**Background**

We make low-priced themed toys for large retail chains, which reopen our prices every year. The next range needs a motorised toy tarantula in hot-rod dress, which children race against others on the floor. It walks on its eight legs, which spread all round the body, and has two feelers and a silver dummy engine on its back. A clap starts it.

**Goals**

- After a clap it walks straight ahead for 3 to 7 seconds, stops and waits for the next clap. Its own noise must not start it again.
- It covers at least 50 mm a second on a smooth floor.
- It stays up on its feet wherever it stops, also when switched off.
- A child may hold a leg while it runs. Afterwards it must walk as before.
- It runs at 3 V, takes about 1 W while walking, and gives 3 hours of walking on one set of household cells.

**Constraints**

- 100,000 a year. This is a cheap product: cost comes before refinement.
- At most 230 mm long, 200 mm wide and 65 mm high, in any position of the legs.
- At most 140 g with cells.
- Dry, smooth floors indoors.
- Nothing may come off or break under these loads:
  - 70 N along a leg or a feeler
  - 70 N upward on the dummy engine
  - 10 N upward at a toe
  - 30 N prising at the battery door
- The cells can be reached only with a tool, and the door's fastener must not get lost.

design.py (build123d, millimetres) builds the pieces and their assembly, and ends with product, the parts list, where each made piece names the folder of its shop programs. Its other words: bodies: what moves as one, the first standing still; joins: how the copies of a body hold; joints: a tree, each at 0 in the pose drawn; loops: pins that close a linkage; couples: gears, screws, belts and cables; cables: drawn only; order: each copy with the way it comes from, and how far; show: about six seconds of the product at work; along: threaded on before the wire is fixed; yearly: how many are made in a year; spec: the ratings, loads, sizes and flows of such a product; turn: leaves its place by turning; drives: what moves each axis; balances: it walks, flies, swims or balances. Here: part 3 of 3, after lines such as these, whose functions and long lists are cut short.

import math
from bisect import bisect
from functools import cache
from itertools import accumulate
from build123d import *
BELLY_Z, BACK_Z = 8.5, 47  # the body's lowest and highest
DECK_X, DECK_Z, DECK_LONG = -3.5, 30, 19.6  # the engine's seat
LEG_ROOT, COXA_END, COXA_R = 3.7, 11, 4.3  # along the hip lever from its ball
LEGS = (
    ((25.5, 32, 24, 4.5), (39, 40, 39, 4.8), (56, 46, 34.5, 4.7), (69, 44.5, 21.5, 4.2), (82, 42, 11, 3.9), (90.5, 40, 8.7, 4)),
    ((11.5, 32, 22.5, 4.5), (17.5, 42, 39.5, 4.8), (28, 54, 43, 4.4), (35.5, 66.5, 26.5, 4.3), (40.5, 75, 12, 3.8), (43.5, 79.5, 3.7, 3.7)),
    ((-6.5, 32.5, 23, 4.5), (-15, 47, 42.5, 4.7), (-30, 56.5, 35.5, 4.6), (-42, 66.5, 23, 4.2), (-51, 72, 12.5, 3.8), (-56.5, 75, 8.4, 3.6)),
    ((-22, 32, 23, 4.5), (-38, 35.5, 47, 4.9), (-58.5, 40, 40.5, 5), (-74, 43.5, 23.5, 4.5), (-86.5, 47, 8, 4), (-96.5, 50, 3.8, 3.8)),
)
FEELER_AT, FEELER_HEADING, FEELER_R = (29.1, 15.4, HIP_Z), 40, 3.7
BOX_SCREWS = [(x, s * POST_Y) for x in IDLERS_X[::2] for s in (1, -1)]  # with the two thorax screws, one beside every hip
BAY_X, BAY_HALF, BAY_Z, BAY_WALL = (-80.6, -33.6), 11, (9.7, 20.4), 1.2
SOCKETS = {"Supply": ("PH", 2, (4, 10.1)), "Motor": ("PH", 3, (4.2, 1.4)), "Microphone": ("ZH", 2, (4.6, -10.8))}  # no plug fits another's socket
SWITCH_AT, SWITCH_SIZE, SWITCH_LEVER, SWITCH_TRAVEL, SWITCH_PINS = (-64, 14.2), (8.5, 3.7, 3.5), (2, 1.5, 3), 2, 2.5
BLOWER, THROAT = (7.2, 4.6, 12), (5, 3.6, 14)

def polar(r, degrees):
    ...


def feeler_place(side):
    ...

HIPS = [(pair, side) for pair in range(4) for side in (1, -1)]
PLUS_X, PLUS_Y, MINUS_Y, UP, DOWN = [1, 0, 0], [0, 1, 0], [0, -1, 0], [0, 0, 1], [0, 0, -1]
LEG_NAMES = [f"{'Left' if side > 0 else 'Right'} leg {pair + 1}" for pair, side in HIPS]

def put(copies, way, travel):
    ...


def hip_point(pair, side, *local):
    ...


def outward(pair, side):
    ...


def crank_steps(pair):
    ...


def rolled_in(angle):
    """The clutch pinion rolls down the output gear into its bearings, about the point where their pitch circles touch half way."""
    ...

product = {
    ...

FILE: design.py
    "order": [
        *[{"group": f"crank {pair + 1}", "steps": crank_steps(pair)} for pair in range(4)],
        {"group": "clutch", "steps": [{"put": ["Gear axle-1"]}, put("Clutch pinion-1", MINUS_Y, 12), *(put(name, PLUS_Y, 12) for name in ("Worm wheel-1", "Clutch spring-1", "Spring seat-1"))]},
        {"group": "motor", "steps": [{"put": ["Motor-1", "Motor shaft-1"]}, put("Worm-1", PLUS_X, 10)]},
        # each crank is gripped by the pegs of its two levers and laid in alone, its notch half a turn from the last one's;
        # the idlers turn the cranks a little as they drop into mesh, and then keep their timing
        {"group": "gearbox", "steps": [
            {"put": ["Gearbox base-1"]}, *[put(f"@crank {n}", UP, 20) for n in (4, 3, 2, 1)], put([f"Idler-{n}" for n in (1, 2, 3)], UP, 10), {"put": ["@clutch"], **rolled_in(40)}, put("@motor", UP, 20),
            put("Gearbox cover-1", UP, 20), put([f"Gearbox screw-{k + 1}" for k in range(len(BOX_SCREWS))], UP, 15)]},
        {"group": "board", "steps": [{"put": ["Circuit board-1"]}, put([f"{name} socket-1" for name in SOCKETS], UP, 5)]},
        # the scoop is staked from inside, and the pipes hook in from below, before the thorax closes the engine block
        {"group": "engine", "steps": [{"put": ["Engine block-1"]}, put("Air scoop-1", UP, 8), put(["Pipe set-1", "Pipe set-2"], DOWN, 8)]},
        {"group": "thorax", "steps": [{"put": ["Thorax shell-1"]}, put("@engine", UP, 15)]},
        {"put": ["Belly shell-1"]},
        put("Door nut-1", UP, 20), put("Bridge contact-1", DOWN, 15), put(["Leaf contact-1", "Leaf contact-2"], DOWN, 22),
        put(["Switch-1", "Switch lever-1"], UP, 22), put("Microphone cup-1", UP, 20), put(["Microphone-1", "Microphone cloth-1", "Microphone back-1", "Microphone terminals-1"], UP, 20),
        put("@gearbox", UP, 25), put("@board", UP, 10), put([f"{name} plug-1" for name in SOCKETS], UP, 8), put(["Left feeler-1", "Right feeler-1"], UP, 25),
        put("@thorax", UP, 30), put(["Thorax screw-1", "Thorax screw-2"], DOWN, 18),
        put("Abdomen shell-1", UP, 25), put(["Abdomen screw-1", "Abdomen screw-2"], DOWN, 28),
        # a leg latches only with its window down
        *[put(f"{name}-1", outward(*hip), 10) for name, hip in zip(LEG_NAMES, HIPS)],
        put(["Cell-1", "Cell-2"], DOWN, 15),
        {"group": "door", "steps": [{"put": ["Battery door-1"]}, put("Screw retainer-1", UP, 3)]},
        {"put": ["@door"], "turn": {"at": [BAY_X[0], 0, BAY_Z[0]], "axis": PLUS_Y, "angle": 6}, "path": [[1.6, 0, -0.15], [0, 0, -10]]}, put("Door screw-1", DOWN, 8),
    ],
    "show": [{"move": {"switch": SWITCH_TRAVEL}, "seconds": 0.5}, {"move": {"crank 4": 6 * 360}, "seconds": 5, "steady": True}, {"move": {"switch": 0}, "seconds": 0.5}],
    "spec": {
        "grams": 108,
        "volts": 3, "watts": 1, "run_hours": 3,
        "loads": [  # a child's pull along a limb, a push across a toe, and a prise at the battery door
            *[{"on": f"{LEG_NAMES[HIPS.index(hip)]}-1", "newtons": 70, "way": outward(*hip), "at": hip_point(*hip, 0, COXA_END, 0)} for hip in ((1, 1), (3, 1))],
            *[{"on": f"Left leg {pair + 1}-1", "newtons": 10, "way": UP, "at": list(LEGS[pair][-1][:3])} for pair in (1, 3)],
            {"on": "Battery door-1", "newtons": 30, "way": DOWN, "at": [sum(BAY_X) / 2, 0, BELLY_Z]},
            {"on": "Left feeler-1", "newtons": 70, "way": [*polar(1, FEELER_HEADING), 0], "at": list((feeler_place(1) * Pos(0, 2, 0)).position)},
            {"on": "Engine block-1", "newtons": 70, "way": UP, "at": [DECK_X, 0, DECK_Z + BLOWER[2]]}],
    },
}
